A builder of small legged robots needs a rotary joint actuator for hips and knees: motor, position sensing and drive electronics in one flat case between two links. Feet land on hard ground, so the output must yield when the leg is pushed. It is a middle-priced product. The maker builds small electric drives. Dedicated tooling is allowed if this volume pays for it, and the largest stamping press is 25 t.

The links and cable exist already:

- **Fixed link:** a 43 mm pilot boss, 3.5 mm high (the link's bore opens to 49 mm over its first 1.5 mm); nine evenly spaced M3 threads, 8 mm deep, on a 73 mm circle; three 3 mm dowel holes on that circle. Some links bolt on from behind, with six M3 on the same circle. The link carries heat away at 2 K/W or better.
- **Moving link:** a 30 mm face, 4 mm ahead of the fixed face, with six M4 threads, 9 mm deep, on a 24 mm circle and a 12.5 mm pilot recess.
- **Cable:** 36 V supply and CAN at 1 Mbit/s through one XT30 (2+2) plug at the side.

| Target | Value |
|---|---|
| Volume | 10,000 a year |
| Size | at most 88 mm across, 45 mm long |
| Mass | at most 460 g |
| Torque | 6 N m steady, 17 N m for 1 s |
| Payload | 3 kg on a 0.2 m link |
| Unloaded speed | 315 rpm at 36 V |
| Supply | 24 to 48 V; 170 W at 36 V |
| Inertia felt at the output | at most 0.006 kg m² |
| Backlash | at most 15 arcmin |
| Side loads on the output | 6 N m of tilt; 100 N push or pull |
| Environment | -20 to 50 °C, IP52 |
| Service | controller reloaded without opening the case |

The designer's answer:

## What the leg asks

The payload needs 3 kg x 9.81 x 0.2 m = 5.9 N m, so the 6 N m rating covers it, with 0.1 N m left for the link's own weight, which the buyer has yet to give. The 17 N m peak sizes teeth, pins and transistors. Steady torque is a matter of heat.

The 73 mm bolt circle limits the motor more than the 88 mm envelope does. Threads enter from both ends, so the drum needs a rib at each of nine places. I bore the ribs to 68.8 mm, and the rotor must turn inside that, however wide the case is.

## Fitting motor and gears into 45 mm

| Layout | Sized at the limits | Verdict |
|---|---|---|
| Direct drive | 17 N m needs 7.75 times the 10.85 mm stack: 84 mm | Too long |
| Gears in front of the motor | They now share 12.5 mm of length; apart, the joint is about 52 mm | Too long |
| Inner rotor round the gears | Stator inside 68.8 mm, 7 mm thick as here: the gap falls from 62 to about 55 mm, the stack grows 3 mm, and 0.25 mm is left between rotor and gear tube | Just fits, with no margin |
| Outer rotor, gears inside the stator | 78.5 mm across, 40 mm long; 87 x 44.2 mm with its touch guard | Chosen |

Inertia settles the ratio. Magnets and yoke have about 5.8e-5 kg m² and the hub adds about 1e-5. The limit then allows a ratio of √(0.006 / 6.8e-5) = 9.4. One planetary stage can give that, so a second would only add length and play.

## The planetary stage

Sun 12, planets 34 and ring 81 teeth give 1 + 81/12 = 7.75. The sum of 93 divides by three, so three planets sit evenly. At module 0.5 the ring fits a 45 mm bore in a 48 mm tube, which also carries the stator.

- Each pin takes 17 / (3 x 0.0119 m) = 476 N at the peak, and each mesh about half of that.
- A 4 mm pin held at both ends over 8.7 mm sees at most 476 x 8.7 / 4 / 6.28 mm³ = 165 MPa.
- Sun teeth see about 238 / (8 x 0.5 x 0.35) = 170 MPa.
- The ring's reaction is 17 - 2.2 = 14.8 N m. Three ears in slots of the tube take 213 N each.

Each gear is thinned by 0.02 mm. Two meshes of 0.04 mm let the carrier move 0.04 mm at 11.9 mm radius, and the needles' play adds 0.01 mm: 14 arcmin in all.

## Holding the output straight

Two 30 x 37 x 4 sealed bearings straddle the gears, 17.3 mm apart. A 6 N m tilt loads each with 6 / 0.0173 = 347 N, against a static rating of about 0.9 kN. Side by side in front, 4 mm apart, they would see 1,500 N.

A pull goes through the flange's shoulder to the front bearing and its snap ring. A push goes through the carrier's posts to the rear bearing, the gear cover and a second snap ring. The thin rings slide on with compound, since a press fit would take up their play.

The rotor has its own pair: 6 x 10 x 3 at the sun's tip and 10 x 15 x 4 in the rear plate, 18.9 mm apart. A wave washer preloads them.

## Torque from the air gap

The stator has 24 teeth and the rotor 28 magnets. Each phase has eight coils of 14 turns in series, which add to 7.7 coil voltages. A tooth carries about 50 µWb, so the linkage is 50 x 14 x 7.7 = 5.4 mWb.

| Point | Needed | Available |
|---|---|---|
| 6 N m | 6 / 7.75 / (1.5 x 14 x 0.0054) = 6.8 A before gear loss | 7 A |
| 17 N m | 19.3 A before gear loss and saturation | 23 A |
| 315 rpm (570 Hz) | 2π x 570 x 0.0054 x √3 = 33.5 V | 36 V |

At 570 Hz the iron needs thin electrical steel. A phase has 3.84 m of 0.6 mm wire: 3.84 x 0.0175 / 0.283 = 0.24 ohm. Copper loss at 7 A is 1.5 x 49 x 0.24 = 18 W cold, about 25 W hot. Through 2 K/W that puts the case near 100 °C in 50 °C air. Metal that hot burns at a touch, so a plastic sleeve stands 3 mm off the drum and a plastic hood 3 mm off the cap. About 19 W/m²K crosses the gap and 13 W/m²K leaves the outside, which puts them at 50 + 50 x 19 / 32 = 80 °C. Plastic burns within a second from about 85 °C, so this is still to be measured. The 7 mm slit between sleeve and hood lets air through, but no finger. At the cable's plug it opens to 11 mm over a width of 22 mm, so a thin finger can reach hot metal there while the plug is out. The guard also leaves two places bare: the link, which is nearly as hot where it bolts on, and the housing's front where a link bolts on from behind. Both can burn, and how to cover them on the robot is still open.

The air gap is 0.3 mm, while the yoke clears the ribs by 0.25 mm. The ribs therefore guide the rotor in before its magnets can strike the stator.

## Electronics and leads

One round board carries the bridge, controller and encoder; the controller's chips are left to its layout. The encoder chip sits on the axis, 0.8 mm from a magnet in the rotor hub. Six 80 V MOSFETs suit a 48 V bus, and a soft pad takes their heat into the cap.

Three phase leads and a thermistor's pair must get past a spinning outer rotor. They run under its open edge and up the drum behind a moulded guide, 0.65 mm clear of the yoke. A moulded elbow then brings them inward to five pins that enter sockets on the board. The pins are unevenly spaced, as a key.

## Pieces

I count on 10,000 a year to pay for casting dies, moulds and a lamination die. Round precise pieces are turned.

| Piece | Material | Process and what it asks |
|---|---|---|
| Housing, rear plate, cap | aluminium A380 | Die-cast with draft; housing and plate turned at their seats; painted |
| Rotor hub | aluminium A380 | Die-cast, turned, broached for the sun |
| Output flange, carrier plate | aluminium 7075-T6 | Turned, drilled, reamed; the flange is also milled, to make room for the planets |
| Gear cover | aluminium 6061-T6 | Turned in one holding |
| Sun, planets | 16MnCr5 | Hobbed, case-hardened, ground |
| Ring gear | 42CrMo4, tempered as sold | Turned, milled, broached last |
| Thrust washers | spring steel | Stamped |
| 31 laminations | M270-35A, 0.35 mm | Stamped from self-bonding strip |
| 24 coils, half reversed | copper | Wound on the tooth |
| Rotor yoke | mild steel S235 | Turned from tube, zinc plated |
| Lead guide, lead plug, drum sleeve, cap hood | PBT-GF30 V0 | Moulded |
| Driver board | FR4 | Six layers, reflowed |
| Bung, thermal pad | EPDM, silicone | Die-cut |

Bearings, needle cages, pins (4 mm needle rollers), magnets, snap rings, screws and the connector are bought.

## Putting it together and getting back in

1. Front bearing and snap ring go in from the front; the ring gear from behind.
2. The stator is baked, coated, wound and bonded on the tube; then the lead guide.
3. The carrier, with its planets, slides in and is greased. The cover, with the second bearing already in it, and its snap ring follow.
4. The rotor is lowered in. The lead plug is folded over it, and the rear plate is screwed on.
5. The board is pushed onto the pins and screwed down. The cap closes it, and the connector is sealed.
6. The sleeve is slid over the drum and the hood set on the cap, both on dabs of silicone. Where a link bolts on from behind, the hood goes on after the link.

The hood is first cut off its silicone. Four screws and the connector's sealant free the cap, and then three screws free the board. The bonded gears and stator are not for field repair.

## Check against the brief

| Target | Verdict |
|---|---|
| Volume and price level | Not shown: tooling and unit price must be costed before the dies are ordered |
| Press | Met by estimate: a lamination has about 706 mm of cut x 0.35 mm x about 450 N/mm² = 111 kN, or about 15 t of the 25 t with stripping and wear |
| Size | Met: 87 x 44.2 mm with the touch guard, 78.5 x 40 mm without; the connector stays inside the diameter |
| Mass | Met by calculation: 440 g specified; a sum of the pieces gives about 416 g, and the touch guard adds 26 g, 442 g in all. To be weighed |
| 6 N m, payload | Not shown: 7 A makes 6.15 N m before gear loss, and a usual 3% loss leaves 5.97 N m. The rated current must rise a little, and the heat with it; then to be tested, as it depends on the link's cooling |
| 17 N m for 1 s | To be tested with the guard on, as it keeps air from the cap: MOSFETs may reach about 168 °C in 50 °C air, limit 175 °C |
| 315 rpm | To be tested: 33.5 of 36 V |
| Supply | 80 V transistors suit 48 V; 170 W is 4.7 A through 15 A contacts; heating to be tested |
| Inertia | Met: 6.8e-5 x 7.75² = 0.0041 kg m². That helps the leg yield, but the gears' friction is still to be measured, and the shock of a landing on their teeth to be worked out from the foot's speed and give |
| Backlash | 14 arcmin calculated, with little in hand; to be tested |
| Tilt | Met by calculation: 347 N a bearing against about 0.9 kN, also with the 100 N push |
| Push or pull | Met by calculation: 100 N is about 1 MPa of shear in the cover's 0.8 mm lip, and about as much in the 0.9 mm of housing ahead of the front snap ring |
| Temperature, IP52 | To be tested |
| Link and cable interfaces | Met; six rear threads stay free. The hood leaves a link that bolts on from behind 6.8 mm of thickness, to be checked against the buyer's links |
| Reloading | To be tested: the controller takes new programs over CAN, through the plug. For a rescue the cap has a window behind a rubber bung, reached through the guard's slit, but the socket inside it is left to the board's layout |

Trade-offs, and what they leave open:

- There is no brake, so the joint goes limp without power. That could drop the payload or the robot on someone, so before release the motor must be made to brake the fall when the supply fails. This need is missed. The three lower MOSFETs can short the winding, but what holds them on without a supply, and how fast the leg then sinks, has to be worked out; the model doesn't have it.
- The single encoder's reading repeats every 360 / 7.75 = 46.5° of output, so the robot must find its place at start-up. Whether it can is a question for the buyer, not yet answered.
- Only 0.6 mm of metal lies between the M3 threads and the rotor's bore. Castings must show that it neither cracks nor bulges at full screw torque.
- The rear joints are close spigots without gaskets. If dust or water gets past them in the IP52 test, they need a bead of sealant.
- The cap's die shuts off at under 2° in its two windows, which will wear it.
- The board screws have little room beside them.

design.py (build123d, millimetres) builds the pieces and their assembly, and ends with product, the parts list, where each made piece names the folder of its shop programs. Its other words: bodies: what moves as one, the first standing still; joins: how the copies of a body hold; joints: a tree, each at 0 in the pose drawn; flexible: thin and springy; couples: gears, screws, belts and cables; cables: drawn only; order: each copy with the way it comes from, and how far; show: about six seconds of the product at work; stands: false if it is held, hung or bolted down; mounted: what a wall, door or bench holds; planet: wheels on a carrier; part_of: the larger machine; in_place: wound, tied or threaded where it sits; yearly: how many are made in a year; spec: the ratings, loads, sizes and flows of such a product; drives: what moves each axis; tools: tool points with their payload. Part 1 of 2:

FILE: design.py
"""Quasi-direct drive joint actuator: 24-slot, 28-pole outer rotor, 7.75:1 planetary stage, CAN driver; 6 N m rated, 17 N m peak."""
import math

from build123d import *


# Stations (_Z) run along the axis from the mounting face toward the cap; angles run clockwise from the top, seen from the front.
EDGE = 0.3  # lead-in and edge break
SEAT_FIT, SEAT_PLAY = 0.005, 0.01  # interference of a pressed bearing seat, and play of a sliding one
BOND_PLAY = 0.02  # play of a seat that retaining compound holds
M2, M25, M3, M4 = 2, 2.5, 3, 4
PITCH = {M2: 0.4, M25: 0.45, M3: 0.5, M4: 0.7}
DRILL_POINT = 0.3  # length of a drill's point, in diameters
CAST_R = 0.8  # inside corners of the die castings

# Ball bearings: bore, outside, width
OUTPUT_BEARING = (30, 37, 4)  # 6706-2RS, one at each end of the carrier
ROTOR_BEARING = (10, 15, 4)  # 6700-ZZ
SUN_BEARING = (6, 10, 3)  # MR106-ZZ
RACE, SHIELD_GAP, SEAL_T = 0.27, 0.1, 0.4  # RACE is each ring's share of a bearing's section

# Housing; its front is the fixed face of the joint: 9 x M3 x 8 on PCD 73
CASE_D, DRUM_L, DRUM_WALL, FRONT_WALL = 78.5, 27, 1.4, 1.8
BOSS_D, BOSS_H, LEDGE_D, LEDGE_H, BLEND_D, BLEND_R = 43, 3.5, 43.8, 1.2, 48, 2.5
RIM_PCD, RIM_COUNT, RIM_START = 73, 9, 20
FRONT_THREAD, REAR_THREAD = 8, 6
DOWEL_D, DOWEL_DEPTH, DOWEL_COUNT = 3, 4, 3
OUTPUT_BEARING_Z = -1.5
SHOULDER_Z = OUTPUT_BEARING_Z + OUTPUT_BEARING[2]
SHOULDER_D, GEAR_FLOOR_Z, WELL_D, WELL_Z = 35.4, 7, 42, 4  # the well is cored in the gear room's floor
GROOVE_D, GROOVE_W = 38.5, 1.1
TUBE_D, RING_SEAT_D, TUBE_ROOT_D, TUBE_DRAFT, TUBE_FLAT = 48, 45, 50.4, 2.5, 0.3  # the flat clocks the stator
RIB_W, RIB_R, RIB_BORE_D, RIB_BORE_Z, DOWEL_RIB_Z, ROOM_DRAFT = 4.8, 1.9, 68.8, 5.2, 6.4, 1.9
SNAP_OD, SNAP_ID, SNAP_T, SNAP_GAP, SNAP_GAP_AT = GROOVE_D, 34.2, 1, 33, 153

# Planetary stage
MODULE, PRESSURE_ANGLE, BACKLASH = 0.5, 20, 0.02
SUN_TEETH, PLANET_TEETH, RING_TEETH, PLANETS = 12, 34, 81, 3
SUN_SHIFT, PLANET_SHIFT, RING_SHIFT = 0.4, 0.5, 0.8
SUN_TIP_D, PLANET_TIP_D, RING_TIP_D, RING_ROOT_D = 7.3, 18.4, 40.3, 42.4
RATIO = 1 + RING_TEETH / SUN_TEETH
PLANET_W, PLANET_FLOAT = 8, 0.1
NEEDLE_CAGE, NEEDLE_PLAY = (4, 7, 7), 0.01  # K4x7x7: an h5 pin in a G6 bore
PLANET_BORE = NEEDLE_CAGE[1] + NEEDLE_PLAY
WASHER_OD, WASHER_ID, WASHER_T = 9, 4.15, 0.3
EARS, EAR_AT, EAR_W, EAR_D, EAR_L, EAR_R, EAR_PLAY, EAR_LEAD = 3, 20, 6, 47.6, 3, 1, 0.04, 0.5  # the ring gear's keys, in slots of the tube
RING_LEAD = 0.4  # chamfer on the ring gear's teeth

# Output flange; its front is the output face of the joint: 6 x M4 x 9 on PCD 24
FLANGE_Z, FLANGE_EDGE = -4, 0.4
OUTPUT_PCD, OUTPUT_COUNT, OUTPUT_START, OUTPUT_THREAD, OUTPUT_DRILL = 24, 6, 30, 9, 10.1
PILOT_D, PILOT_DEPTH, EYE_D = 12.5, 5, 8.8
PIN_D, PIN_L, PIN_PCD, PIN_SINK, PIN_MOUTH_D, PIN_FIT = NEEDLE_CAGE[0], 21.8, 23.8, 0.7, 4.7, 0.02
PIN_RELIEF_D, PIN_RELIEF_L = 4.1, 7.5  # the pins grip only behind the bearing's journal
CARRIER_D, PLANET_ROOM_D, SUN_ROOM_D = 32, 19.2, 16
POST_PCD, POST_START, POST_THREAD = 23, 60, 5.5
SUN_Z = 3.5  # the sun's tip and the face of its bearing

# Carrier plate
CARRIER_PLATE_Z = GEAR_FLOOR_Z + 2 * WASHER_T + PLANET_W + PLANET_FLOAT
CARRIER_PLATE_T, POST_HOLE_D, POST_SEAT_D, POST_SEAT_DEPTH, PIN_PLAY = 3.9, 2.7, 4.8, 2.6, 0.01
SUN_GUIDE_D, SUN_GUIDE_L, SEAL_GAP = 7.7, 1.1, 0.2  # the eye that leads the sun in, and the gap seal round the rotor's hub
FLANGE_L = CARRIER_PLATE_Z - FLANGE_Z

# Gear cover, with the second output bearing
END_GAP = 0.1  # between that bearing and the carrier's posts
COVER_Z, COVER_T, COVER_BOSS_D, COVER_LIP = CARRIER_PLATE_Z + END_GAP, 2.7, 39.4, 0.8
COVER_L = OUTPUT_BEARING[2] + COVER_LIP
COVER_GROOVE_D, COVER_SNAP_ID, COVER_SNAP_GAP = 46.2, 42.2, 20
RING_L, TUBE_END_Z, EAR_SLOT_Z = COVER_Z - GEAR_FLOOR_Z, COVER_Z + COVER_L, COVER_Z - EAR_L - EDGE

# Stator
STATOR_Z, STATOR_D, SLOTS, LAMINATIONS, LAMINATION_T = 6.5, 62, 24, 31, 0.35
STACK_L = LAMINATIONS * LAMINATION_T
BOND, STATOR_BORE = 0.05, TUBE_D + 2 * BOND_PLAY  # BOND is a glue line
WINDING = "ACcbBAacCBba"  # the phase on each tooth from the leads' slot on, twice round; small letters are wound in reverse
SLOT_ROOT_D, TOOTH_W, SHOE_R, SLOT_MOUTH, SLOT_CORNER = 51.4, 3, 30.1, 1.8, 0.15
COATING_T, COATING_D = 0.2, 61  # epoxy in the slots and on the stack's ends
WIRE_D, WIRE_PITCH, COIL_LAYERS, LAYER_TURNS, TOP_TURNS, STAND_OFF, COIL_CORNER, JOG = 0.6, 0.64, 3, 6, 2, 0.25, 0.32, 15
COIL_SIDE, COIL_END = (size + 2 * (STAND_OFF - COIL_CORNER) for size in (STACK_L, TOOTH_W))
COIL_START = (COIL_SIDE / 2 - EDGE, -(TOOTH_W + WIRE_PITCH) / 2 - STAND_OFF, (LAYER_TURNS - 0.5) * WIRE_PITCH)
COIL_R, COIL_BUILD = SHOE_R - COATING_T - LAYER_TURNS * WIRE_PITCH, COIL_LAYERS * WIRE_PITCH

# Rotor
POLES, AIR_GAP, MAGNET_T, MAGNET_W, MAGNET_L = 28, 0.3, 1.2, 5.6, 12
MAGNET_OVERHANG = 0.6  # past the front of the stack
YOKE_D, YOKE_SEAT_L, YOKE_FIT = 68.3, 2, 0.08  # it clears the ribs by less than the air gap, so they guide the rotor in
YOKE_BORE, YOKE_Z, YOKE_L = STATOR_D + 2 * (AIR_GAP + MAGNET_T + BOND), STATOR_Z - MAGNET_OVERHANG, MAGNET_L + YOKE_SEAT_L
HUB_Z, HUB_D, HUB_L, COLLAR_D, COLLAR_L = 17.2, 12, 8.4, 11.3, 0.4
WEB_AT, WEB_T, DISC_AT, DISC_T, DISC_D, DISC_EDGE = 2.8, 1.5, 4, 1.8, 66.8, 1  # from the hub's front
WEB_FRONT, WEB_BACK = (20, 32), (17, 30)  # diameters between which the web rises to the disc
RIM_AT, RIM_ID, HUB_DRAFT = YOKE_Z + MAGNET_L - HUB_Z, 62, 5.5
COMB_ID, COMB_OD, COMB_L, COMB_PLAY = 62.7, 65, 2, 0.06  # a tooth between each two magnets
SPOKES, SPOKE_W, WINDOW_ID, WINDOW_OD, WINDOW_CORNER = 6, 5.5, 35, 57, 2.8
SPLINE_D, SPLINE_BORE, SPLINE_L, SPLINE_FIT = 6, 5.3, WEB_AT + WEB_T + COLLAR_L, 0.02  # it ends before the bearing's journal
SUN_L = HUB_Z + SPLINE_L - SUN_Z
TARGET_D, TARGET_T = 6, 2.5  # the encoder's magnet
ROTOR_BEARING_Z = HUB_Z + SPLINE_L
WAVE_ID, WAVE_OD, WAVE_T, WAVES = 12.4, 14.8, 0.15, 3
WAVE_FITTED, WAVE_FREE, WAVE_PRESS = 0.7, 1.3, 0.2  # heights of the washer that preloads both rotor bearings with 8 N

# Rear plate, measured from the drum's end; its +x is the connector's side
REAR_TURN = 40
PLATE_T, PLATE_HOLE_D, PLATE_SCREWS, PLATE_SCREW_START = 1.2, 3.2, 3, 60
SPIGOT_L, SPIGOT_PLAY, FLOOR_T, DISH_D, DECK, CAP_SEAT_D = 2.7, 0.04, 1.2, 59.4, 0.6, 62.8
NAVE_D, NAVE_FRONT, NAVE_BACK, PLATE_DRAFT, STUD_D = 18.4, -4.5, 0.3, 8, 4.6
NAVE_FLOOR = ROTOR_BEARING_Z + ROTOR_BEARING[2] + WAVE_FITTED - DRUM_L
DECK_Z = DRUM_L + DECK

# Way of the motor's leads: along the drum behind a guide, then round the rotor's back in their plug
LEAD_AT, LEAD_R, LEAD_D, SENSE_D, LEAD_BEND = -80, 36.2, 1.2, 0.5, 3.7
LEAD_TURN = REAR_TURN + LEAD_AT  # the stator has a slot here, and its bore a flat
GUARD_W, GUARD_T, GUARD_SIDE, GUARD_DRAFT, GUARD_PLAY, GUIDE_Z = 16.8, 0.8, 1.1, 1, 0.1, 6
GUARD_R, GUARD_Z = LEAD_R - LEAD_D / 2 - GUARD_T, DRUM_L - SPIGOT_L  # the faces toward the rotor
LEAD_Z = GUARD_Z + GUARD_T + LEAD_D / 2
ELBOW_R, ELBOW_Z, NOTCH_Z = LEAD_R - LEAD_BEND, LEAD_Z - LEAD_BEND, LEAD_Z + LEAD_D / 2 + GUARD_PLAY
PINS_X, HEAD_W, HEAD_Z, HEEL_R = 26, 4, 27.4, (34.7, 37.4)
PHASE_Y, SENSE_Y = (-6.4, -1.8, 6.4), (1.3, 3.3)  # unevenly spaced, as a key
PHASE_PIN, SENSE_PIN = (1.5, 2.3), (0.6, 1.2)  # diameters of a pin and of its barrel, which its socket shares
PHASE_GROOVE, SENSE_GROOVE, BARREL_FIT, CONTACT_L, SOCKET_L = 1.3, 1, 0.04, 4.2, 4.6
GATE_RELIEF_W, GATE_RELIEF = 4, 0.7  # a pocket in the rear plate's window clears the vestige of the plug's gate

# Cap, measured from its rim
LENGTH, CAP_D, CAP_WALL, CAP_EDGE, CAP_DRAFT, CAP_CORE_DRAFT, BOSS_DRAFT = 40, 62.4, 1.2, 0.7, 1.7, 3.6, 5.5
CAP_H = FLANGE_Z + LENGTH - DECK_Z
CAP_PCD, CAP_SCREWS, CAP_SCREW_START, CAP_HOLE_D, RECESS_W, RECESS_DEPTH = 51, 4, 45, 2.4, 4.5, 2.7
CAP_TOP, CAP_POST_W, HEAD_SEAT_D, HEAD_SINK = 1.5, 5.6, 4.3, 0.8  # the top's wall, posts under the recesses, and the heads' seats
SERVICE_AT, SERVICE_W, SERVICE_H = 100, 5.4, 4
BUNG_X, BUNG_T, BUNG_SQUEEZE = 29.3, 1.5, 0.15  # sunk in the service window

# Touch guard: a sleeve round the drum, which ends short of a link that bolts on from behind, and a hood over the cap
SLEEVE_D, SLEEVE_T, SLEEVE_DRAFT = 87, 1.2, 0.5
SLEEVE_Z, SLEEVE_L, SLEEVE_RIBS, SLEEVE_RIB_W, SLEEVE_RIB_L = 1, 27, 6, 1.4, 25
HOOD_GAP, HOOD_LIP, HOOD_PORT_W = 3, 1, 22  # from the cap's top: the air under the hood, and how far its lip hangs down
HOOD_FOOT_D, HOOD_FOOT_PCD, HOOD_FEET = 4, 52, 4

# Driver board and what stands on it
BOARD_D, BOARD_T, TONGUE_D, BOARD_NOTCH_W, BOARD_HOLE_D = 58.4, 1.6, 62, 6.6, 2.2
BOARD_SCREWS = [(19, 10), (19, -10), (-25, 0)]
PHASE_HOLE_D, SENSE_HOLE_D = PHASE_PIN[1] + 2 * BOND, SENSE_PIN[1] + 2 * BOND
FET_SIZE, FET_H, FET_COLUMNS, FET_ROWS = 3.3, 1, (-2.2, 3.8, 9.8), (-12.4, -17.2)
BRIDGE = (FET_COLUMNS[1], sum(FET_ROWS) / 2)
PAD_L, PAD_W, PAD_T, PAD_CORNER, PAD_SQUEEZE = 14, 7.4, 2, 1, 0.4
NEST_PLAY, NEST_RIM, NEST_DEPTH = 0.15, 1, 0.6  # the pad's nest in the cap
ENCODER_SIZE = (4.4, 5, 1.2)
THERMISTOR_SIZE = (2.4, 1.6, 1.2)
RESERVOIR_D, RESERVOIR_L, RESERVOIR_SLOT = 8, 11.5, 8.4  # a capacitor that lies in a slot
RESERVOIR_X, RESERVOIR_Y, RESERVOIR_H = -15.2, 7.4, 0.9  # the middle of its seal, from the board's top
LEG_D, LEG_PITCH, LEG_REACH, LEG_HOLE_D = 0.6, 3.5, 2.2, 0.9  # its legs
# XT30 (2+2) plug: power contacts 5 apart, CAN contacts 2 apart
PLUG_X, PLUG_L, PLUG_W, PLUG_H, PLUG_WALL, PLUG_DEPTH, PLUG_PLAY = 23.5, 13, 16.2, 5.2, 0.6, 6, 0.25
POWER_Y, POWER_D, SIGNAL_Y, SIGNAL_D, SIGNAL_PITCH, DIVIDER_Y, KEY_RIB_D = (-5.1, -0.1), 2.4, 5.2, 0.8, 2, 2.6, 0.8
TAIL_X, TAIL_D, TAIL_L, TAIL_HOLE_D, SIGNAL_HOLE_D, CONTACT_TIP = 1.5, 1.6, 2.4, 1.9, 1, 12.4  # tails
ANCHOR_X, ANCHOR_Y, ANCHOR_D, ANCHOR_L = 4.5, 6.8, 0.8, 4  # its two soldered legs

UP = (Align.CENTER, Align.CENTER, Align.MIN)
DOWN = (Align.CENTER, Align.CENTER, Align.MAX)
OUTWARD = (Align.MIN, Align.CENTER)


def tan(degrees):
    return math.tan(math.radians(degrees))


def polar(r, degrees):
    return r * math.cos(math.radians(degrees)), r * math.sin(math.radians(degrees))


def bolt_circle(pcd, count, start=0):
    return [polar(pcd / 2, start + 360 * k / count) for k in range(count)]


def half_section(points):
    """A half section through (diameter, z) corners, to revolve about the axis."""
    with BuildSketch(Plane.XZ, mode=Mode.PRIVATE) as section:
        with BuildLine():
            Polyline([(d / 2, z) for d, z in points], close=True)
        make_face()
    return section.sketch


def ring_section(bore, outside, z0, z1, inner_edge=0.0, outer_edge=0.0):
    """The half section of a ring, with chamfers at its bore and outside."""
    i, o = inner_edge, outer_edge
    corners = [(bore, z0 + i), (bore + 2 * i, z0), (outside - 2 * o, z0), (outside, z0 + o),
               (outside, z1 - o), (outside - 2 * o, z1), (bore + 2 * i, z1), (bore, z1 - i)]
    return half_section(list(dict.fromkeys(corners)))


def tap_drill(d, depth):
    """Diameter and depth of the drilled hole under a blind thread."""
    return d - PITCH[d], depth + 3 * PITCH[d]


def ream_drill(d, depth):
    """Diameter and depth of the drilled hole under a blind reamed one."""
    return d - 0.2, depth + 0.6


def blind_hole(d, depth, drill_d, drill_depth, point=DRILL_POINT, sink=EDGE):
    """The room of a countersunk, tapped or reamed hole that runs from z = 0 toward +z."""
    with BuildPart(mode=Mode.PRIVATE) as hole:
        revolve(half_section([(0, 0), (d + sink, 0), (d, EDGE / 2), (d, depth), (drill_d, depth), (drill_d, drill_depth),
                              (0, drill_depth + point * drill_d)]), Axis.Z)
    return hole.part


def fingers(pcd, count, start, width, z=0.0, reach=8):
    """Round-ended fingers that run outward from the holes of a bolt circle."""
    with BuildSketch(Plane.XY.offset(z), mode=Mode.PRIVATE) as sketch:
        with PolarLocations((pcd + reach) / 2, count, start):
            SlotCenterToCenter(reach, width)
    return sketch.sketch


def root_d(teeth, shift):
    return MODULE * (teeth + 2 * shift - 2.5)


def tooth_flanks(teeth, shift, inner_d, outer_d, thinning):
    """Points on the rising and the falling involute of each tooth; the first tooth points along +x."""
    involute = lambda a: math.tan(a) - a
    alpha = math.radians(PRESSURE_ANGLE)
    base = MODULE * teeth / 2 * math.cos(alpha)
    at_base = (math.pi / 2 + 2 * shift * math.tan(alpha) - thinning / MODULE) / teeth + involute(alpha)
    radii = [(inner_d + (outer_d - inner_d) * k / 4) / 2 for k in range(5)]
    flank = [(r, math.degrees(at_base - involute(math.acos(min(base / r, 1))))) for r in radii]
    return [[polar(r, 360 * k / teeth + side * half) for r, half in flank[::-side]] for k in range(teeth) for side in (-1, 1)]


def toothed(flanks, z=0.0):
    """The outline of a gear or spline: its flanks, joined by tip and root arcs."""
    with BuildSketch(Plane.XY.offset(z), mode=Mode.PRIVATE) as sketch:
        rising, falling, following = flanks[:3]
        with BuildLine(mode=Mode.PRIVATE) as tooth:
            for flank, end in ((rising, falling[0]), (falling, following[0])):
                Spline(flank)
                RadiusArc(flank[-1], end, -math.hypot(*end))
        with BuildLine():
            add([edge.rotate(Axis.Z, 360 * k / len(flanks)) for k in range(0, len(flanks), 2) for edge in tooth.edges()])
        make_face()
    return sketch.sketch


RING_FLANKS = tooth_flanks(RING_TEETH, RING_SHIFT, RING_TIP_D, RING_ROOT_D, -BACKLASH)
SPLINE_FLANKS = tooth_flanks(SUN_TEETH, SUN_SHIFT, SPLINE_BORE, SPLINE_D, 0)


def motor_room(top=DRUM_L):
    """The cored trough between the drum and the stator's tube, with a rib for each rim hole."""
    with BuildPart(mode=Mode.PRIVATE) as room:
        flare = (top - DRUM_L) * tan(ROOM_DRAFT)
        with BuildSketch(Plane.XY.offset(top)) as mouth:
            Circle(CASE_D / 2 - DRUM_WALL + flare)
            with PolarLocations(RIM_PCD / 2, RIM_COUNT, RIM_START):
                Circle(RIB_W / 2 - flare, mode=Mode.SUBTRACT)
            wall = [v for v in mouth.vertices() if math.hypot(v.X, v.Y) > RIM_PCD / 2 and abs(v.Y) > EDGE]
            fillet(wall, RIB_R + flare)
        extrude(amount=FRONT_WALL - top, taper=ROOM_DRAFT)
        Cone(TUBE_ROOT_D / 2 + FRONT_WALL * tan(TUBE_DRAFT), TUBE_ROOT_D / 2 - (top - FRONT_WALL) * tan(TUBE_DRAFT), top,
             align=UP, mode=Mode.SUBTRACT)
        fillet(room.faces().sort_by(Axis.Z)[0].edges(), CAST_R)
        extrude(fingers(RIM_PCD, DOWEL_COUNT, 0, RIB_W, DOWEL_RIB_Z), -DOWEL_RIB_Z, taper=-BOSS_DRAFT, mode=Mode.SUBTRACT)
    return room.part


def gear_well(top=GEAR_FLOOR_Z):
    """The cored well that thins the metal between bearing seat and tube."""
    with BuildPart(mode=Mode.PRIVATE) as well:
        radii = [WELL_D / 2 + (z - GEAR_FLOOR_Z) * tan(BOSS_DRAFT) for z in (WELL_Z, top)]
        with Locations((0, 0, WELL_Z)):
            Cone(*radii, top - WELL_Z, align=UP)
        fillet(well.faces().sort_by(Axis.Z)[0].edges(), CAST_R)
    return well.part


def eared(d, width, tip_d, z):
    """A circle with the ring gear's three ears, or with their slots."""
    with BuildSketch(Plane.XY.offset(z), mode=Mode.PRIVATE) as outline:
        with PolarLocations(0, EARS, EAR_AT):
            Rectangle(tip_d, width, align=OUTWARD)
        Circle(tip_d / 2, mode=Mode.INTERSECT)
        Circle(d / 2)
        fillet([v for v in outline.vertices() if abs(2 * math.hypot(v.X, v.Y) - d) < 1e-6], EAR_R)
    return outline.sketch


def make_housing():
    seat = OUTPUT_BEARING[1] + BOND_PLAY
    with BuildPart() as housing:
        revolve(half_section([
            (seat + 2 * EDGE, -BOSS_H), (BOSS_D - 2 * EDGE, -BOSS_H), (BOSS_D, EDGE - BOSS_H), (BOSS_D, 0),
            (CASE_D - 2 * EDGE, 0), (CASE_D, EDGE), (CASE_D, DRUM_L - EDGE / 2), (CASE_D - EDGE, DRUM_L),
            (RIB_BORE_D + 2 * EDGE, DRUM_L), (RIB_BORE_D, DRUM_L - EDGE), (RIB_BORE_D, RIB_BORE_Z),
            (STATOR_D, RIB_BORE_Z), (STATOR_D, STATOR_Z), (TUBE_D, STATOR_Z), (TUBE_D, TUBE_END_Z - EDGE),
            (TUBE_D - 2 * EDGE, TUBE_END_Z), (RING_SEAT_D + 2 * EDGE, TUBE_END_Z), (RING_SEAT_D, TUBE_END_Z - EDGE),
            (RING_SEAT_D, GEAR_FLOOR_Z), (SHOULDER_D, GEAR_FLOOR_Z), (SHOULDER_D, SHOULDER_Z), (seat, SHOULDER_Z),
            (seat, EDGE - BOSS_H)]), Axis.Z)
        with BuildSketch(Plane.XZ):  # ledge and blend at the root of the boss
            with BuildLine():
                Polyline((BLEND_D / 2, 0), (BOSS_D / 2, 0), (BOSS_D / 2, -LEDGE_H), (LEDGE_D / 2, -LEDGE_H))
                RadiusArc((LEDGE_D / 2, -LEDGE_H), (BLEND_D / 2, 0), BLEND_R)
            make_face()
        revolve(axis=Axis.Z)
        add(motor_room(), mode=Mode.SUBTRACT)
        add(gear_well(), mode=Mode.SUBTRACT)
        for d, z in ((GROOVE_D, OUTPUT_BEARING_Z - GROOVE_W), (COVER_GROOVE_D, COVER_Z + COVER_T)):  # for the snap rings
            revolve(ring_section(SHOULDER_D, d, z, z + GROOVE_W), Axis.Z, mode=Mode.SUBTRACT)
        extrude(eared(RING_SEAT_D, EAR_W, STATOR_D, EAR_SLOT_Z), TUBE_END_Z - EAR_SLOT_Z, mode=Mode.SUBTRACT)
        with BuildSketch(*[Plane.YZ.rotated((0, 0, EAR_AT + 360 * k / EARS)) for k in range(EARS)]), Locations((0, TUBE_END_Z)):
            RegularPolygon(EAR_W / 2 + EAR_LEAD, 4)  # lead-in of the ears' slots
        extrude(amount=STATOR_D / 2, mode=Mode.SUBTRACT)
        with BuildSketch(Plane.XY.offset(STATOR_Z)), PolarLocations(TUBE_D / 2 - TUBE_FLAT, 1, LEAD_TURN):
            Rectangle(2 * TUBE_FLAT, 2 * math.sqrt(TUBE_D * TUBE_FLAT), align=OUTWARD)
        extrude(amount=TUBE_END_Z - STATOR_Z, mode=Mode.SUBTRACT)
        with PolarLocations(RIM_PCD / 2, RIM_COUNT, RIM_START):
            add(blind_hole(M3, FRONT_THREAD, *tap_drill(M3, FRONT_THREAD)), mode=Mode.SUBTRACT)
            with Locations(Location((0, 0, DRUM_L), (180, 0, 0))):
                add(blind_hole(M3, REAR_THREAD, *tap_drill(M3, REAR_THREAD)), mode=Mode.SUBTRACT)
        with PolarLocations(RIM_PCD / 2, DOWEL_COUNT):
            add(blind_hole(DOWEL_D, DOWEL_DEPTH, *ream_drill(DOWEL_D, DOWEL_DEPTH)), mode=Mode.SUBTRACT)
    return housing.part


def make_output_flange():
    journal, seat = OUTPUT_BEARING[0] - BOND_PLAY, SUN_BEARING[1] - SEAT_FIT
    shoulder, floor, eye = SHOULDER_Z - FLANGE_Z, GEAR_FLOOR_Z - FLANGE_Z, SUN_Z - FLANGE_Z
    with BuildPart() as flange:
        revolve(half_section([
            (PILOT_D + 2 * FLANGE_EDGE, 0), (journal - 2 * FLANGE_EDGE, 0), (journal, FLANGE_EDGE), (journal, shoulder),
            (CARRIER_D, shoulder), (CARRIER_D, FLANGE_L), (SUN_ROOM_D, FLANGE_L), (SUN_ROOM_D, floor), (seat + 2 * EDGE, floor),
            (seat, floor - EDGE), (seat, eye), (EYE_D, eye), (EYE_D, PILOT_DEPTH + EDGE), (EYE_D + 2 * EDGE, PILOT_DEPTH),
            (PILOT_D, PILOT_DEPTH), (PILOT_D, FLANGE_EDGE)]), Axis.Z)
        with BuildSketch(Plane.XY.offset(floor)):  # the planets' rooms leave three posts
            with PolarLocations(PIN_PCD / 2, PLANETS):
                Circle(PLANET_ROOM_D / 2)
        extrude(amount=FLANGE_L, mode=Mode.SUBTRACT)
        with PolarLocations(OUTPUT_PCD / 2, OUTPUT_COUNT, OUTPUT_START):
            add(blind_hole(M4, OUTPUT_THREAD, M4 - PITCH[M4], OUTPUT_DRILL, point=0), mode=Mode.SUBTRACT)
        with PolarLocations(PIN_PCD / 2, PLANETS), Locations(Rot(180, 0, 0)):
            CounterSinkHole((PIN_D - PIN_FIT) / 2, PIN_MOUTH_D / 2, FLANGE_L, 90)
        with PolarLocations(PIN_PCD / 2, PLANETS):
            Cylinder(PIN_RELIEF_D / 2, PIN_RELIEF_L, align=UP, mode=Mode.SUBTRACT)
            with Locations((0, 0, PIN_RELIEF_L)):
                Cone(PIN_RELIEF_D / 2, 0, DRILL_POINT * PIN_RELIEF_D, align=UP, mode=Mode.SUBTRACT)
        with PolarLocations(POST_PCD / 2, PLANETS, POST_START), Locations(Location((0, 0, FLANGE_L), (180, 0, 0))):
            add(blind_hole(M25, POST_THREAD, *tap_drill(M25, POST_THREAD)), mode=Mode.SUBTRACT)
    return flange.part


def make_carrier_plate():
    """Its rim is the journal of the second output bearing."""
    journal, bore, t = OUTPUT_BEARING[0] - BOND_PLAY, HUB_D + 2 * SEAL_GAP, CARRIER_PLATE_T
    with BuildPart() as plate:
        revolve(half_section([(SUN_GUIDE_D, 0), (journal, 0), (journal, t - EDGE), (journal - 2 * EDGE, t), (bore + 2 * EDGE, t),
                              (bore, t - EDGE), (bore, SUN_GUIDE_L), (SUN_GUIDE_D + 2 * EDGE, SUN_GUIDE_L),
                              (SUN_GUIDE_D, SUN_GUIDE_L - EDGE)]), Axis.Z)
        with Locations((0, 0, t)), PolarLocations(POST_PCD / 2, PLANETS, POST_START):
            CounterBoreHole(POST_HOLE_D / 2, POST_SEAT_D / 2, POST_SEAT_DEPTH)
        with PolarLocations(PIN_PCD / 2, PLANETS):
            Hole((PIN_D + PIN_PLAY) / 2)
    return plate.part


def make_gear_cover():
    """It seats the second output bearing, holds the ring gear down and shuts the grease in."""
    outside, seat, width = RING_SEAT_D - BOND_PLAY, OUTPUT_BEARING[1] + BOND_PLAY, OUTPUT_BEARING[2]
    with BuildPart() as cover:
        revolve(half_section([(seat + 2 * EDGE, 0), (outside - 2 * EDGE, 0), (outside, EDGE), (outside, COVER_T), (COVER_BOSS_D, COVER_T),
                              (COVER_BOSS_D, COVER_L), (SHOULDER_D, COVER_L), (SHOULDER_D, width), (seat, width), (seat, EDGE)]), Axis.Z)
    return cover.part


def make_sun_gear():
    """The teeth run from end to end; ground down, they are the journal at the tip and the spline in the hub."""
    journal, spline, shoulder, teeth_end = SUN_BEARING[0] - BOND_PLAY, SPLINE_D + SPLINE_FIT, SUN_BEARING[2], SUN_L - SPLINE_L
    with BuildPart() as sun:
        extrude(toothed(tooth_flanks(SUN_TEETH, SUN_SHIFT, root_d(SUN_TEETH, SUN_SHIFT), SUN_TIP_D, BACKLASH)), SUN_L)
        revolve(half_section([(journal - 2 * EDGE, 0), (journal, EDGE), (journal, shoulder), (SUN_TIP_D - 2 * EDGE, shoulder),
                              (SUN_TIP_D + 2 * EDGE, shoulder + 2 * EDGE), (SUN_TIP_D + 2 * EDGE, 0)]), Axis.Z, mode=Mode.SUBTRACT)
        revolve(half_section([(spline - 2 * EDGE, SUN_L), (spline, SUN_L - EDGE), (spline, teeth_end), (2 * spline, teeth_end),
                              (2 * spline, SUN_L)]), Axis.Z, mode=Mode.SUBTRACT)
    return sun.part


def make_planet_gear():
    """Both ends of its teeth are chamfered, to find the ring and the sun."""
    with BuildPart() as planet:
        extrude(toothed(tooth_flanks(PLANET_TEETH, PLANET_SHIFT, root_d(PLANET_TEETH, PLANET_SHIFT), PLANET_TIP_D, BACKLASH)), PLANET_W)
        revolve(ring_section(0, PLANET_TIP_D + 2 * EDGE, 0, PLANET_W, outer_edge=2 * EDGE), Axis.Z, mode=Mode.INTERSECT)
        with Locations(Pos(0, 0, PLANET_W)):
            CounterSinkHole(PLANET_BORE / 2, PLANET_BORE / 2 + EDGE, PLANET_W, 90)
    return planet.part


def make_ring_gear():
    """It slides into the tube, where its ears take the torque."""
    outside = RING_SEAT_D - BOND_PLAY
    with BuildPart() as ring:
        revolve(half_section([(0, 0), (outside - 2 * EDGE, 0), (outside, EDGE), (outside, RING_L - EAR_L), (0, RING_L - EAR_L)]), Axis.Z)
        extrude(eared(outside, EAR_W - EAR_PLAY, EAR_D, RING_L - EAR_L), EAR_L)
        extrude(toothed(RING_FLANKS), RING_L, mode=Mode.SUBTRACT)
        with Locations((0, 0, RING_L)):  # lead-in of the teeth
            Cone(RING_TIP_D / 2 - EDGE, RING_TIP_D / 2 + RING_LEAD, RING_LEAD + EDGE, align=DOWN, mode=Mode.SUBTRACT)
    return ring.part


def make_ring(bore, outside, length, inner_edge=0.0, outer_edge=0.0):
    with BuildPart() as ring:
        revolve(ring_section(bore, outside, 0, length, inner_edge, outer_edge), Axis.Z)
    return ring.part


def make_thrust_washer():
    return make_ring(WASHER_ID, WASHER_OD, WASHER_T)


def make_wave_washer():
    """It stands a little into the lip that presses it down."""
    swing = (WAVE_FITTED + WAVE_PRESS - WAVE_T) / 2
    with BuildPart() as washer:
        edges = [Edge.make_spline([Vector(*polar(d / 2, a), swing * (1 + math.cos(math.radians(WAVES * a)))) for a in range(0, 360, 10)],
                                  periodic=True) for d in (WAVE_ID, WAVE_OD)]
        add(Solid.extrude(Face.make_surface_from_curves(*edges), (0, 0, WAVE_T)))
    return washer.part


def slot_outline():
    """Corners (x, y, radius) of the winding slot that lies on +x; its mouth runs on past the stator's rim."""
    half = math.pi / SLOTS
    on_tooth = lambda along, across: (along * math.cos(half) + across * math.sin(half), along * math.sin(half) - across * math.cos(half))
    side = [(*on_tooth(SLOT_ROOT_D / 2, TOOTH_W / 2), SLOT_CORNER), (*on_tooth(SHOE_R, TOOTH_W / 2), SLOT_CORNER),
            ((SHOE_R - SLOT_MOUTH / 2 * math.sin(half)) / math.cos(half), SLOT_MOUTH / 2, SLOT_CORNER),
            (STATOR_D / 2 + 2 * EDGE, SLOT_MOUTH / 2, SLOT_CORNER)]
    return [(x, -y, r) for x, y, r in side] + side[::-1]


def make_stator_lamination():
    with BuildSketch() as slot:
        Polygon([(x, y) for x, y, _ in slot_outline()], align=None)
        fillet(slot.vertices(), SLOT_CORNER)
    with BuildSketch() as bore:
        Circle(STATOR_BORE / 2)
        with Locations((STATOR_BORE / 2 - TUBE_FLAT, 0)):
            Rectangle(TUBE_D, TUBE_D, align=OUTWARD, mode=Mode.SUBTRACT)
    with BuildPart() as lamination:
        with BuildSketch():
            Circle(STATOR_D / 2)
            add(bore.sketch, mode=Mode.SUBTRACT)
            with PolarLocations(0, SLOTS):
                add(slot.sketch, mode=Mode.SUBTRACT)
        extrude(amount=LAMINATION_T)
    return lamination.part


def make_slot_coating():
    """The epoxy between iron and winding; bore, seat and pole faces are masked."""
    with BuildSketch() as slot:
        Polygon([(x, y) for x, y, _ in slot_outline()], align=None)
        offset(amount=-COATING_T, kind=Kind.INTERSECTION)
    iron = make_stator_lamination().faces().sort_by(Axis.Z)[0]
    with BuildPart() as coating:
        with BuildSketch(Plane.XY.offset(-COATING_T)):
            Circle(COATING_D / 2)
            Circle(TUBE_ROOT_D / 2, mode=Mode.SUBTRACT)
            with PolarLocations(0, SLOTS):
                add(slot.sketch, mode=Mode.SUBTRACT)
        extrude(amount=STACK_L + 2 * COATING_T)
        extrude(iron, STACK_L, dir=(0, 0, 1), mode=Mode.SUBTRACT)
    return coating.part


def coil_moves():
    """The winding's feeds, bends and turns about the wire. Each turn ends with a jog: down the first layer from the shoe,
    out, up the second, and down again in a short third one, where the slot is wide."""
    jog_r = WIRE_PITCH / 2 / (1 - math.cos(math.radians(JOG)))
    straight, moves = COIL_SIDE - 2 * jog_r * math.sin(math.radians(JOG)), [("FEED", EDGE)]
    down, out, up = (0, 0, -90, 0.95), (0, 0, 180, 0.5), (1, 0, 90, 0.05)  # layer, step to the next, way of the jog, its place
    step, top = (1, 1, -90, 0.5), (2, 0, -90, 0.5)
    for layer, rise, way, place in [down] * (LAYER_TURNS - 1) + [out] + [up] * (LAYER_TURNS - 1) + [step] + [top] * TOP_TURNS:
        corner = ("BEND", 90, COIL_CORNER + (layer + 0.5) * WIRE_PITCH)
        moves += [corner, ("FEED", COIL_END), corner, ("FEED", COIL_SIDE), corner, ("FEED", COIL_END + rise * WIRE_PITCH), corner,
                  ("FEED", place * straight), ("TURN", way), ("BEND", JOG, jog_r), ("TURN", 180), ("BEND", JOG, jog_r),
                  ("TURN", 180 - way), ("FEED", (1 - place) * straight)]
    return [*moves[:-1], ("FEED", moves[-1][1] + COIL_CORNER + COIL_BUILD)]  # the tail stands out at the front


def make_stator_coil():
    """Fourteen turns of enamelled wire round a tooth that lies along z."""
    point, ahead, inward, path = Vector(COIL_START), Vector(1, 0, 0), Vector(0, 1, 0), []
    for word, size, *radius in coil_moves():
        if word == "TURN":
            inward = inward.rotate(Axis((0, 0, 0), ahead), size)
        elif word == "FEED":
            path.append(Edge.make_line(point, point + ahead * size))
        else:
            about = Axis((0, 0, 0), ahead.cross(inward))
            path.append(Edge.make_tangent_arc(point, ahead, point + (inward - inward.rotate(about, size)) * radius[0]))
            ahead, inward = ahead.rotate(about, size), inward.rotate(about, size)
        point = path[-1] @ 1
    with BuildPart() as coil:
        with BuildSketch(Plane(COIL_START, z_dir=(1, 0, 0))):
            Circle(WIRE_D / 2)
        sweep(path=Wire(path))
    return coil.part


def make_reversed_coil():
    """The same, wound the other way round."""
    with BuildPart() as coil:
        add(make_stator_coil())
        mirror(about=Plane.XZ, mode=Mode.REPLACE)
    return coil.part


def hub_window():
    """The window on +x between two spokes."""
    with BuildSketch(mode=Mode.PRIVATE) as window:
        apex = SPOKE_W / 2 / math.sin(math.pi / SPOKES)
        x, y = polar(WINDOW_OD, 180 / SPOKES)
        Polygon((apex, 0), (apex + x, -y), (apex + x, y), align=None)
        Circle(WINDOW_OD / 2, mode=Mode.INTERSECT)
        Circle(WINDOW_ID / 2, mode=Mode.SUBTRACT)
        fillet(window.vertices(), WINDOW_CORNER)
    return window.sketch


def hub_as_cast(nose, rim, tail):
    """The rotor hub's web, disc, windows and comb, which stay as cast, between the given outlines of its turned parts."""
    lean, web_back = 2 * tan(HUB_DRAFT), WEB_AT + WEB_T
    corner = (RIM_ID - lean * (DISC_AT - RIM_AT), DISC_AT)
    front = [(WEB_FRONT[0], WEB_AT), (WEB_FRONT[1], DISC_AT), corner, (RIM_ID, RIM_AT), (COMB_ID, RIM_AT),
             (COMB_ID + lean * COMB_L / 2, RIM_AT - COMB_L)]
    back = [(WEB_BACK[1], DISC_AT + DISC_T), (WEB_BACK[0], web_back)]
    with BuildPart(mode=Mode.PRIVATE) as hub:
        revolve(half_section([*nose, *front, *rim, *back, *tail]), Axis.Z)
        fillet([e for e in hub.edges().filter_by(GeomType.CIRCLE) if abs(2 * e.radius - corner[0]) < 1e-6], CAST_R)
        with BuildSketch(Plane.XY.offset(DISC_AT)), PolarLocations(0, SPOKES):
            add(hub_window())
        extrude(amount=DISC_T, taper=-PLATE_DRAFT, mode=Mode.SUBTRACT)
        with BuildSketch(Plane.XY.offset(RIM_AT)), PolarLocations(YOKE_BORE / 2, POLES):  # the magnets' places in the comb
            Rectangle(YOKE_BORE - RIM_ID, MAGNET_W + COMB_PLAY)
        extrude(amount=-COMB_L, taper=-HUB_DRAFT, mode=Mode.SUBTRACT)
    return hub.part


def make_rotor_hub():
    journal, seat, web_back = ROTOR_BEARING[0] + SEAT_FIT, YOKE_BORE + YOKE_FIT, WEB_AT + WEB_T
    shoulder, back = RIM_AT + YOKE_SEAT_L, DISC_AT + DISC_T
    with BuildPart() as hub:
        add(hub_as_cast(
            nose=[(0, 0), (HUB_D - 2 * EDGE, 0), (HUB_D, EDGE), (HUB_D, WEB_AT)],
            rim=[(COMB_OD, RIM_AT - COMB_L), (COMB_OD, RIM_AT), (seat, RIM_AT + EDGE), (seat, shoulder), (DISC_D, shoulder),
                 (DISC_D, back - DISC_EDGE), (DISC_D - 2 * DISC_EDGE, back)],
            tail=[(COLLAR_D, web_back), (COLLAR_D, SPLINE_L), (journal, SPLINE_L), (journal, HUB_L - EDGE), (journal - 2 * EDGE, HUB_L), (0, HUB_L)]))
        with Locations((0, 0, HUB_L)):
            CounterSinkHole(TARGET_D / 2 + BOND, TARGET_D / 2 + BOND + EDGE, TARGET_T, 90)
        extrude(toothed(SPLINE_FLANKS), HUB_L, mode=Mode.SUBTRACT)
    return hub.part


def make_rotor_yoke():
    with BuildPart() as yoke:
        revolve(half_section([(YOKE_BORE, 0), (YOKE_D, 0), (YOKE_D, YOKE_L), (YOKE_BORE + EDGE, YOKE_L), (YOKE_BORE, YOKE_L - EDGE)]), Axis.Z)
    return yoke.part


def make_rotor_magnet():
    with BuildPart() as magnet:
        with BuildSketch():
            Circle(STATOR_D / 2 + AIR_GAP + MAGNET_T)
            Circle(STATOR_D / 2 + AIR_GAP, mode=Mode.SUBTRACT)
            Rectangle(YOKE_D, MAGNET_W, align=OUTWARD, mode=Mode.INTERSECT)
        extrude(amount=MAGNET_L)
    return magnet.part


def make_lead_guide():
    """A channel that is bonded to the drum over the leads; it stands on its two legs and carries their plug."""
    drum = lambda z: CASE_D - 2 * (DRUM_WALL + BOND + (DRUM_L - z) * tan(ROOM_DRAFT))
    foot = FRONT_WALL + CAST_R
    with BuildPart() as guide:
        revolve(half_section([(2 * GUARD_R, FRONT_WALL), (drum(foot) - 2 * CAST_R, FRONT_WALL), (drum(foot), foot),
                              (drum(ELBOW_Z), ELBOW_Z), (2 * GUARD_R, ELBOW_Z)]), Axis.Z)
        Box(CASE_D, GUARD_W - 2 * GUARD_SIDE, DRUM_L, align=(*OUTWARD, Align.MIN), mode=Mode.SUBTRACT)
        revolve(ring_section(2 * GUARD_R, 2 * (GUARD_R + GUARD_T), GUIDE_Z, ELBOW_Z), Axis.Z)
        Box(CASE_D, GUARD_W, DRUM_L, align=(*OUTWARD, Align.MIN), mode=Mode.INTERSECT)
    return guide.part


def under_elbow(gap):
    """What lies on the rotor's side of the lead plug's floor, taken so far into that floor."""
    with BuildPart(mode=Mode.PRIVATE) as under:
        with BuildSketch(Plane.XZ):
            with BuildLine():
                Polyline((0, GUARD_Z + gap), (0, 0), (GUARD_R + gap, 0), (GUARD_R + gap, ELBOW_Z))
                RadiusArc((GUARD_R + gap, ELBOW_Z), (ELBOW_R, GUARD_Z + gap), ELBOW_R - GUARD_R - gap)
                Line((ELBOW_R, GUARD_Z + gap), (0, GUARD_Z + gap))
            make_face()
        revolve(axis=Axis.Z)
    return under.part

def make_lead_plug():
    """An elbow that lies between the leads and the rotor; its head holds their five pins, and its heels are clamped."""
    head, floor = PINS_X + HEAD_W / 2, GUARD_Z + GUARD_T
    with BuildPart(mode=Mode.PRIVATE) as channel:
        with BuildSketch(Plane.XY.offset(ELBOW_Z)), Locations((head - GUARD_PLAY, 0)):
            Rectangle(CASE_D, GUARD_W - 2 * GUARD_SIDE - 2 * GUARD_PLAY, align=OUTWARD)
        extrude(amount=DRUM_L, taper=-GUARD_DRAFT)
        add(under_elbow(GUARD_T), mode=Mode.SUBTRACT)
        fillet([e for e in channel.edges() if e.center().Z < floor + EDGE and e.center().X < HEEL_R[0] + 1
                and abs(e.center().Y) > max(PHASE_Y)], EDGE)
    with BuildPart() as plug:
        revolve(half_section([(0, ELBOW_Z), (2 * HEEL_R[1], ELBOW_Z), (2 * HEEL_R[1] - EDGE, DRUM_L), (2 * HEEL_R[0], DRUM_L),
                              (2 * HEEL_R[0] - EDGE, NOTCH_Z), (0, NOTCH_Z)]), Axis.Z)
        with Locations((0, 0, NOTCH_Z)):
            Box(head - GUARD_PLAY, CASE_D, HEAD_Z - NOTCH_Z, align=(*OUTWARD, Align.MIN))
        with BuildSketch(Plane.XY.offset(ELBOW_Z)), Locations((PINS_X - HEAD_W / 2, 0)):
            RectangleRounded(CASE_D, GUARD_W, CAST_R, align=OUTWARD)
        extrude(amount=DRUM_L, taper=GUARD_DRAFT, mode=Mode.INTERSECT)
        add([under_elbow(0), channel.part], mode=Mode.SUBTRACT)
        for lanes, (_, barrel), groove in ((PHASE_Y, PHASE_PIN, PHASE_GROOVE), (SENSE_Y, SENSE_PIN, SENSE_GROOVE)):
            with BuildSketch(Plane.XY.offset(floor)), Locations(*[(PINS_X, y) for y in lanes]):
                Circle((barrel - BARREL_FIT) / 2)
                Rectangle(HEAD_W / 2, groove, align=OUTWARD)
            extrude(amount=HEAD_Z - floor, mode=Mode.SUBTRACT)
    return plug.part


def make_lead_pin(d, barrel):
    """The lead is soldered into the side of its barrel."""
    length = HEAD_Z - GUARD_Z - GUARD_T
    with BuildPart() as pin:
        revolve(half_section([(0, 0), (barrel, 0), (barrel, length), (d, length), (d, length + CONTACT_L - d / 2),
                              (d / 2, length + CONTACT_L), (0, length + CONTACT_L)]), Axis.Z)
    return pin.part


def make_pin_socket(d, barrel):
    """A sprung receptacle that stands in the board and is entered from below."""
    with BuildPart() as socket:
        revolve(half_section([(d + 1.5 * EDGE, 0), (barrel, 0), (barrel, BOARD_T), (barrel + EDGE, BOARD_T), (barrel + EDGE, BOARD_T + EDGE),
                              (barrel, BOARD_T + EDGE), (barrel, SOCKET_L), (d, SOCKET_L), (d, EDGE)]), Axis.Z)
    return socket.part


def lead_notch():
    """The room for the lead plug in the rear plate's floor and spigot."""
    with BuildPart(mode=Mode.PRIVATE) as notch:
        with BuildSketch(Plane.XY.offset(NOTCH_Z - DRUM_L)), PolarLocations(PINS_X - HEAD_W / 2 - GUARD_PLAY, 1, LEAD_AT):
            RectangleRounded(GUARD_W, GUARD_W + GUARD_PLAY, CAST_R, align=OUTWARD)
            RectangleRounded(2 * GATE_RELIEF, GATE_RELIEF_W, 2 * EDGE)
        extrude(amount=GUARD_Z - NOTCH_Z, taper=-BOSS_DRAFT)
    return notch.part


def plate_web(stock=0.0):
    """The rear plate's faces that stay as cast: nave, floor, dish and studs."""
    floor, lean, top = FLOOR_T - SPIGOT_L, 2 * tan(PLATE_DRAFT), DECK + stock
    roots = [(NAVE_D + lean * (-SPIGOT_L - NAVE_FRONT), -SPIGOT_L), (DISH_D - lean * (DECK - floor), floor),
             (NAVE_D + lean * (NAVE_BACK - floor), floor)]
    with BuildPart(mode=Mode.PRIVATE) as web:
        revolve(half_section([(0, NAVE_FRONT), (NAVE_D, NAVE_FRONT), roots[0], (CAP_SEAT_D, -SPIGOT_L), (CAP_SEAT_D, top),
                              (DISH_D + lean * stock, top), *roots[1:], (NAVE_D, NAVE_BACK), (0, NAVE_BACK)]), Axis.Z)
        with Locations((0, 0, floor)), Locations(*BOARD_SCREWS, *bolt_circle(CAP_PCD, CAP_SCREWS, CAP_SCREW_START)):
            Cone((STUD_D + lean * (DECK - floor)) / 2, (STUD_D - lean * stock) / 2, top - floor, align=UP)
        circles = web.edges().filter_by(GeomType.CIRCLE)
        fillet([e for e in circles if abs(e.arc_center.Z - floor) < 1e-6 or abs(2 * e.radius - roots[0][0]) < 1e-6], FLOOR_T / 2)
    return web.part


def make_rear_plate():
    spigot, seat = RIB_BORE_D - SPIGOT_PLAY, ROTOR_BEARING[1] + SEAT_PLAY
    with BuildPart() as plate:
        add(plate_web())
        revolve(half_section([(CAP_SEAT_D, -SPIGOT_L), (spigot - 2 * EDGE, -SPIGOT_L), (spigot, EDGE - SPIGOT_L), (spigot, 0),
                              (CASE_D - EDGE, 0), (CASE_D, EDGE / 2), (CASE_D, PLATE_T - EDGE / 2), (CASE_D - EDGE, PLATE_T),
                              (CAP_SEAT_D + 2 * EDGE, PLATE_T), (CAP_SEAT_D, PLATE_T - EDGE)]), Axis.Z)
        revolve(half_section([(0, NAVE_FRONT), (seat + 2 * EDGE, NAVE_FRONT), (seat, NAVE_FRONT + EDGE), (seat, NAVE_FLOOR),
                              (WAVE_ID, NAVE_FLOOR), (WAVE_ID, DECK), (0, DECK)]), Axis.Z, mode=Mode.SUBTRACT)
        add(lead_notch(), mode=Mode.SUBTRACT)
        with PolarLocations(RIM_PCD / 2, RIM_COUNT, RIM_START):
            Hole(PLATE_HOLE_D / 2)
        with Locations(*BOARD_SCREWS, *bolt_circle(CAP_PCD, CAP_SCREWS, CAP_SCREW_START)):
            Hole(M2 / 2)
    return plate.part


def cap_skin():
    """The cap's outside, with its four screw recesses."""
    top = CAP_D - 2 * (CAP_H - CAP_EDGE) * tan(CAP_DRAFT)
    with BuildPart(mode=Mode.PRIVATE) as skin:
        revolve(half_section([(0, 0), (CAP_D, 0), (top, CAP_H - CAP_EDGE), (top - 2 * CAP_EDGE, CAP_H), (0, CAP_H)]), Axis.Z)
        extrude(fingers(CAP_PCD, CAP_SCREWS, CAP_SCREW_START, RECESS_W, CAP_H - RECESS_DEPTH), RECESS_DEPTH, taper=-BOSS_DRAFT,
                mode=Mode.SUBTRACT)
    return skin.part


PLUG_WINDOW = (PLUG_W + 2 * PLUG_PLAY, BOARD_T + PLUG_H + PLUG_PLAY)


def window_corners(width, height):
    """An opening in the cap's wall, from its rim up."""
    foot = width / 2 + height * tan(CAP_CORE_DRAFT)
    return [(-foot, 0), (foot, 0), (width / 2, height), (-width / 2, height)]


def cap_room():
    """The cap's inside, and its openings for the plug and the service socket."""
    ceiling, mouth = CAP_H - CAP_TOP, CAP_D / 2 - CAP_WALL
    with BuildPart(mode=Mode.PRIVATE) as room:
        Cone(mouth, mouth - ceiling * tan(CAP_CORE_DRAFT), ceiling, align=UP)
        nest_rim = Plane.XY.offset(BOARD_T + FET_H + PAD_T - PAD_SQUEEZE - NEST_DEPTH)
        with BuildSketch(nest_rim), Locations(BRIDGE):  # heat pedestal over the bridge
            RectangleRounded(PAD_L + 2 * (NEST_PLAY + NEST_RIM), PAD_W + 2 * (NEST_PLAY + NEST_RIM), PAD_CORNER + NEST_RIM)
        extrude(amount=ceiling, taper=-BOSS_DRAFT, mode=Mode.SUBTRACT)
        with BuildSketch(nest_rim.offset(NEST_DEPTH)), Locations(BRIDGE):
            RectangleRounded(PAD_L + 2 * NEST_PLAY, PAD_W + 2 * NEST_PLAY, PAD_CORNER)
        extrude(amount=-NEST_DEPTH, taper=-BOSS_DRAFT)
        extrude(fingers(CAP_PCD, CAP_SCREWS, CAP_SCREW_START, CAP_POST_W), CAP_H, taper=-BOSS_DRAFT, mode=Mode.SUBTRACT)
        post_corners = [edge for edge in room.edges() if edge.geom_type not in (GeomType.LINE, GeomType.CIRCLE)]
        fillet([*room.faces().sort_by(Axis.Z)[-1].edges(), *post_corners], CAST_R)
        for angle, size in ((0, PLUG_WINDOW), (SERVICE_AT, (SERVICE_W, SERVICE_H))):
            with BuildSketch(Plane.YZ.rotated((0, 0, angle)).offset(PLUG_X - PLUG_PLAY)):
                Polygon(window_corners(*size), align=None)
            extrude(amount=PLUG_L)
    return room.part


def make_driver_cap():
    with BuildPart() as cap:
        add(cap_skin())
        add(cap_room(), mode=Mode.SUBTRACT)
        with Locations((0, 0, CAP_H - RECESS_DEPTH)), PolarLocations(CAP_PCD / 2, CAP_SCREWS, CAP_SCREW_START):
            CounterBoreHole(CAP_HOLE_D / 2, HEAD_SEAT_D / 2, HEAD_SINK)
    return cap.part


def make_port_sealant():
    """The bead that shuts the window round the connector, and beds its body in the cap."""
    with BuildPart() as bead:
        with BuildSketch(Plane.YZ.offset(PLUG_X)):
            Polygon(window_corners(*PLUG_WINDOW), align=None)
            Rectangle(PLUG_W, BOARD_T + PLUG_H, align=(Align.CENTER, Align.MIN), mode=Mode.SUBTRACT)
        extrude(amount=PLUG_L)
        revolve(ring_section(CAP_D - 2 * CAP_WALL, CAP_D - 2 * EDGE, 0, CAP_H), Axis.Z, mode=Mode.INTERSECT)
    return bead.part


BUNG_CORNERS = window_corners(SERVICE_W + 2 * BUNG_SQUEEZE, SERVICE_H + 2 * BUNG_SQUEEZE)


def make_service_bung():
    with BuildPart() as bung:
        with BuildSketch() as outline:
            Polygon(BUNG_CORNERS, align=None)
            fillet(outline.vertices(), EDGE)
        extrude(amount=BUNG_T)
    return bung.part


PHASE_HOLES, SENSE_HOLES = ([tuple(Vector(PINS_X, y).rotate(Axis.Z, LEAD_AT))[:2] for y in lanes] for lanes in (PHASE_Y, SENSE_Y))
ANCHOR_HOLES = [(PLUG_X + ANCHOR_X, side * ANCHOR_Y) for side in (-1, 1)]
TAIL_HOLES = [(PLUG_X + TAIL_X, y) for y in POWER_Y]
SIGNAL_HOLES = [(PLUG_X + TAIL_X + k * SIGNAL_PITCH, SIGNAL_Y) for k in (0, 1)]
LEG_HOLES = [(RESERVOIR_X + LEG_REACH, RESERVOIR_Y + side * LEG_PITCH / 2) for side in (-1, 1)]


def make_drum_sleeve():
    """The touch guard round the drum; its ribs are bonded to the drum and keep air between."""
    bore, lean = SLEEVE_D - 2 * SLEEVE_T, 2 * SLEEVE_L * tan(SLEEVE_DRAFT)
    with BuildPart() as sleeve:
        revolve(half_section([(bore, 0), (SLEEVE_D, 0), (SLEEVE_D - lean, SLEEVE_L), (bore - lean, SLEEVE_L)]), Axis.Z)
        with BuildSketch(Plane.XY.offset(SLEEVE_RIB_L)), PolarLocations((CASE_D + BOND_PLAY) / 2, SLEEVE_RIBS):
            Rectangle((SLEEVE_D - SLEEVE_T - CASE_D) / 2, SLEEVE_RIB_W, align=OUTWARD)
        extrude(amount=-SLEEVE_RIB_L, taper=SLEEVE_DRAFT)
    return sleeve.part


def make_cap_hood():
    """The touch guard over the cap; its feet are bonded to the cap, and its lip is open over the cable's plug."""
    bore, top = SLEEVE_D - 2 * SLEEVE_T, HOOD_GAP + SLEEVE_T
    lean = 2 * (HOOD_LIP + top) * tan(SLEEVE_DRAFT)
    with BuildPart() as hood:
        revolve(half_section([(0, HOOD_GAP), (bore - lean, HOOD_GAP), (bore, -HOOD_LIP), (SLEEVE_D, -HOOD_LIP),
                              (SLEEVE_D - lean, top - CAP_EDGE), (SLEEVE_D - lean - 2 * CAP_EDGE, top), (0, top)]), Axis.Z)
        with Locations((CAP_D / 2, 0, -HOOD_LIP)):
            Box(SLEEVE_D, HOOD_PORT_W, HOOD_LIP + HOOD_GAP, align=(*OUTWARD, Align.MIN), mode=Mode.SUBTRACT)
        with Locations(*bolt_circle(HOOD_FOOT_PCD, HOOD_FEET)):
            Cone(HOOD_FOOT_D / 2, HOOD_FOOT_D / 2 + HOOD_GAP * tan(GUARD_DRAFT), HOOD_GAP, align=UP)
    return hood.part


def make_driver_board():
    with BuildPart() as board:
        with BuildSketch():
            Circle(TONGUE_D / 2)
            Rectangle(TONGUE_D, PLUG_W, align=OUTWARD, mode=Mode.INTERSECT)
            Circle(BOARD_D / 2)
            add(fingers(CAP_PCD, CAP_SCREWS, CAP_SCREW_START, BOARD_NOTCH_W), mode=Mode.SUBTRACT)
            with Locations((RESERVOIR_X + 2 * EDGE, RESERVOIR_Y)):
                RectangleRounded(BOARD_D / 2, RESERVOIR_SLOT, 2 * EDGE, align=(Align.MAX, Align.CENTER), mode=Mode.SUBTRACT)
        extrude(amount=BOARD_T)
        for places, d in ((BOARD_SCREWS, BOARD_HOLE_D), (PHASE_HOLES, PHASE_HOLE_D), (SENSE_HOLES, SENSE_HOLE_D),
                          (TAIL_HOLES, TAIL_HOLE_D), (SIGNAL_HOLES + ANCHOR_HOLES, SIGNAL_HOLE_D), (LEG_HOLES, LEG_HOLE_D)):
            with Locations(*places):
                Hole(d / 2)
    return board.part


def make_thermal_pad():
    with BuildPart() as pad:
        with BuildSketch():
            RectangleRounded(PAD_L, PAD_W, PAD_CORNER)
        extrude(amount=PAD_T)
    return pad.part


def make_reservoir_capacitor():
    """Its legs are bent down into the board."""
    with BuildPart() as capacitor:
        with BuildSketch(Plane.YZ), Locations((0, RESERVOIR_H)):
            Circle(RESERVOIR_D / 2)
        extrude(amount=-RESERVOIR_L)
        fillet(capacitor.edges().filter_by(GeomType.CIRCLE), EDGE)
        for y in (-LEG_PITCH / 2, LEG_PITCH / 2):
            with BuildLine():
                FilletPolyline((0, y, RESERVOIR_H), (LEG_REACH, y, RESERVOIR_H), (LEG_REACH, y, -TAIL_L), radius=RESERVOIR_H)
            with BuildSketch(Plane.YZ), Locations((y, RESERVOIR_H)):
                Circle(LEG_D / 2)
            sweep()
    return capacitor.part


def make_contact(d, tail_d, tail_x, height):
    """A right-angle pin of the plug, with its solder tail."""
    with BuildPart() as contact:
        with BuildSketch(Plane.YZ.offset(tail_x - d / 2)), Locations((0, height)):
            Circle(d / 2)
        extrude(amount=CONTACT_TIP - tail_x + d / 2)
        fillet(contact.faces().sort_by(Axis.X)[-1].edges(), EDGE)
        with Locations((tail_x, 0, height)):
            Cylinder(tail_d / 2, height + TAIL_L, align=DOWN)
    return contact.part


def make_power_contact():
    return make_contact(POWER_D, TAIL_D, TAIL_X, PLUG_H / 2)


def make_signal_contact(row):
    return make_contact(SIGNAL_D, 0.75 * SIGNAL_D, TAIL_X + row * SIGNAL_PITCH, PLUG_H / 2 + (0.5 - row) * SIGNAL_PITCH)
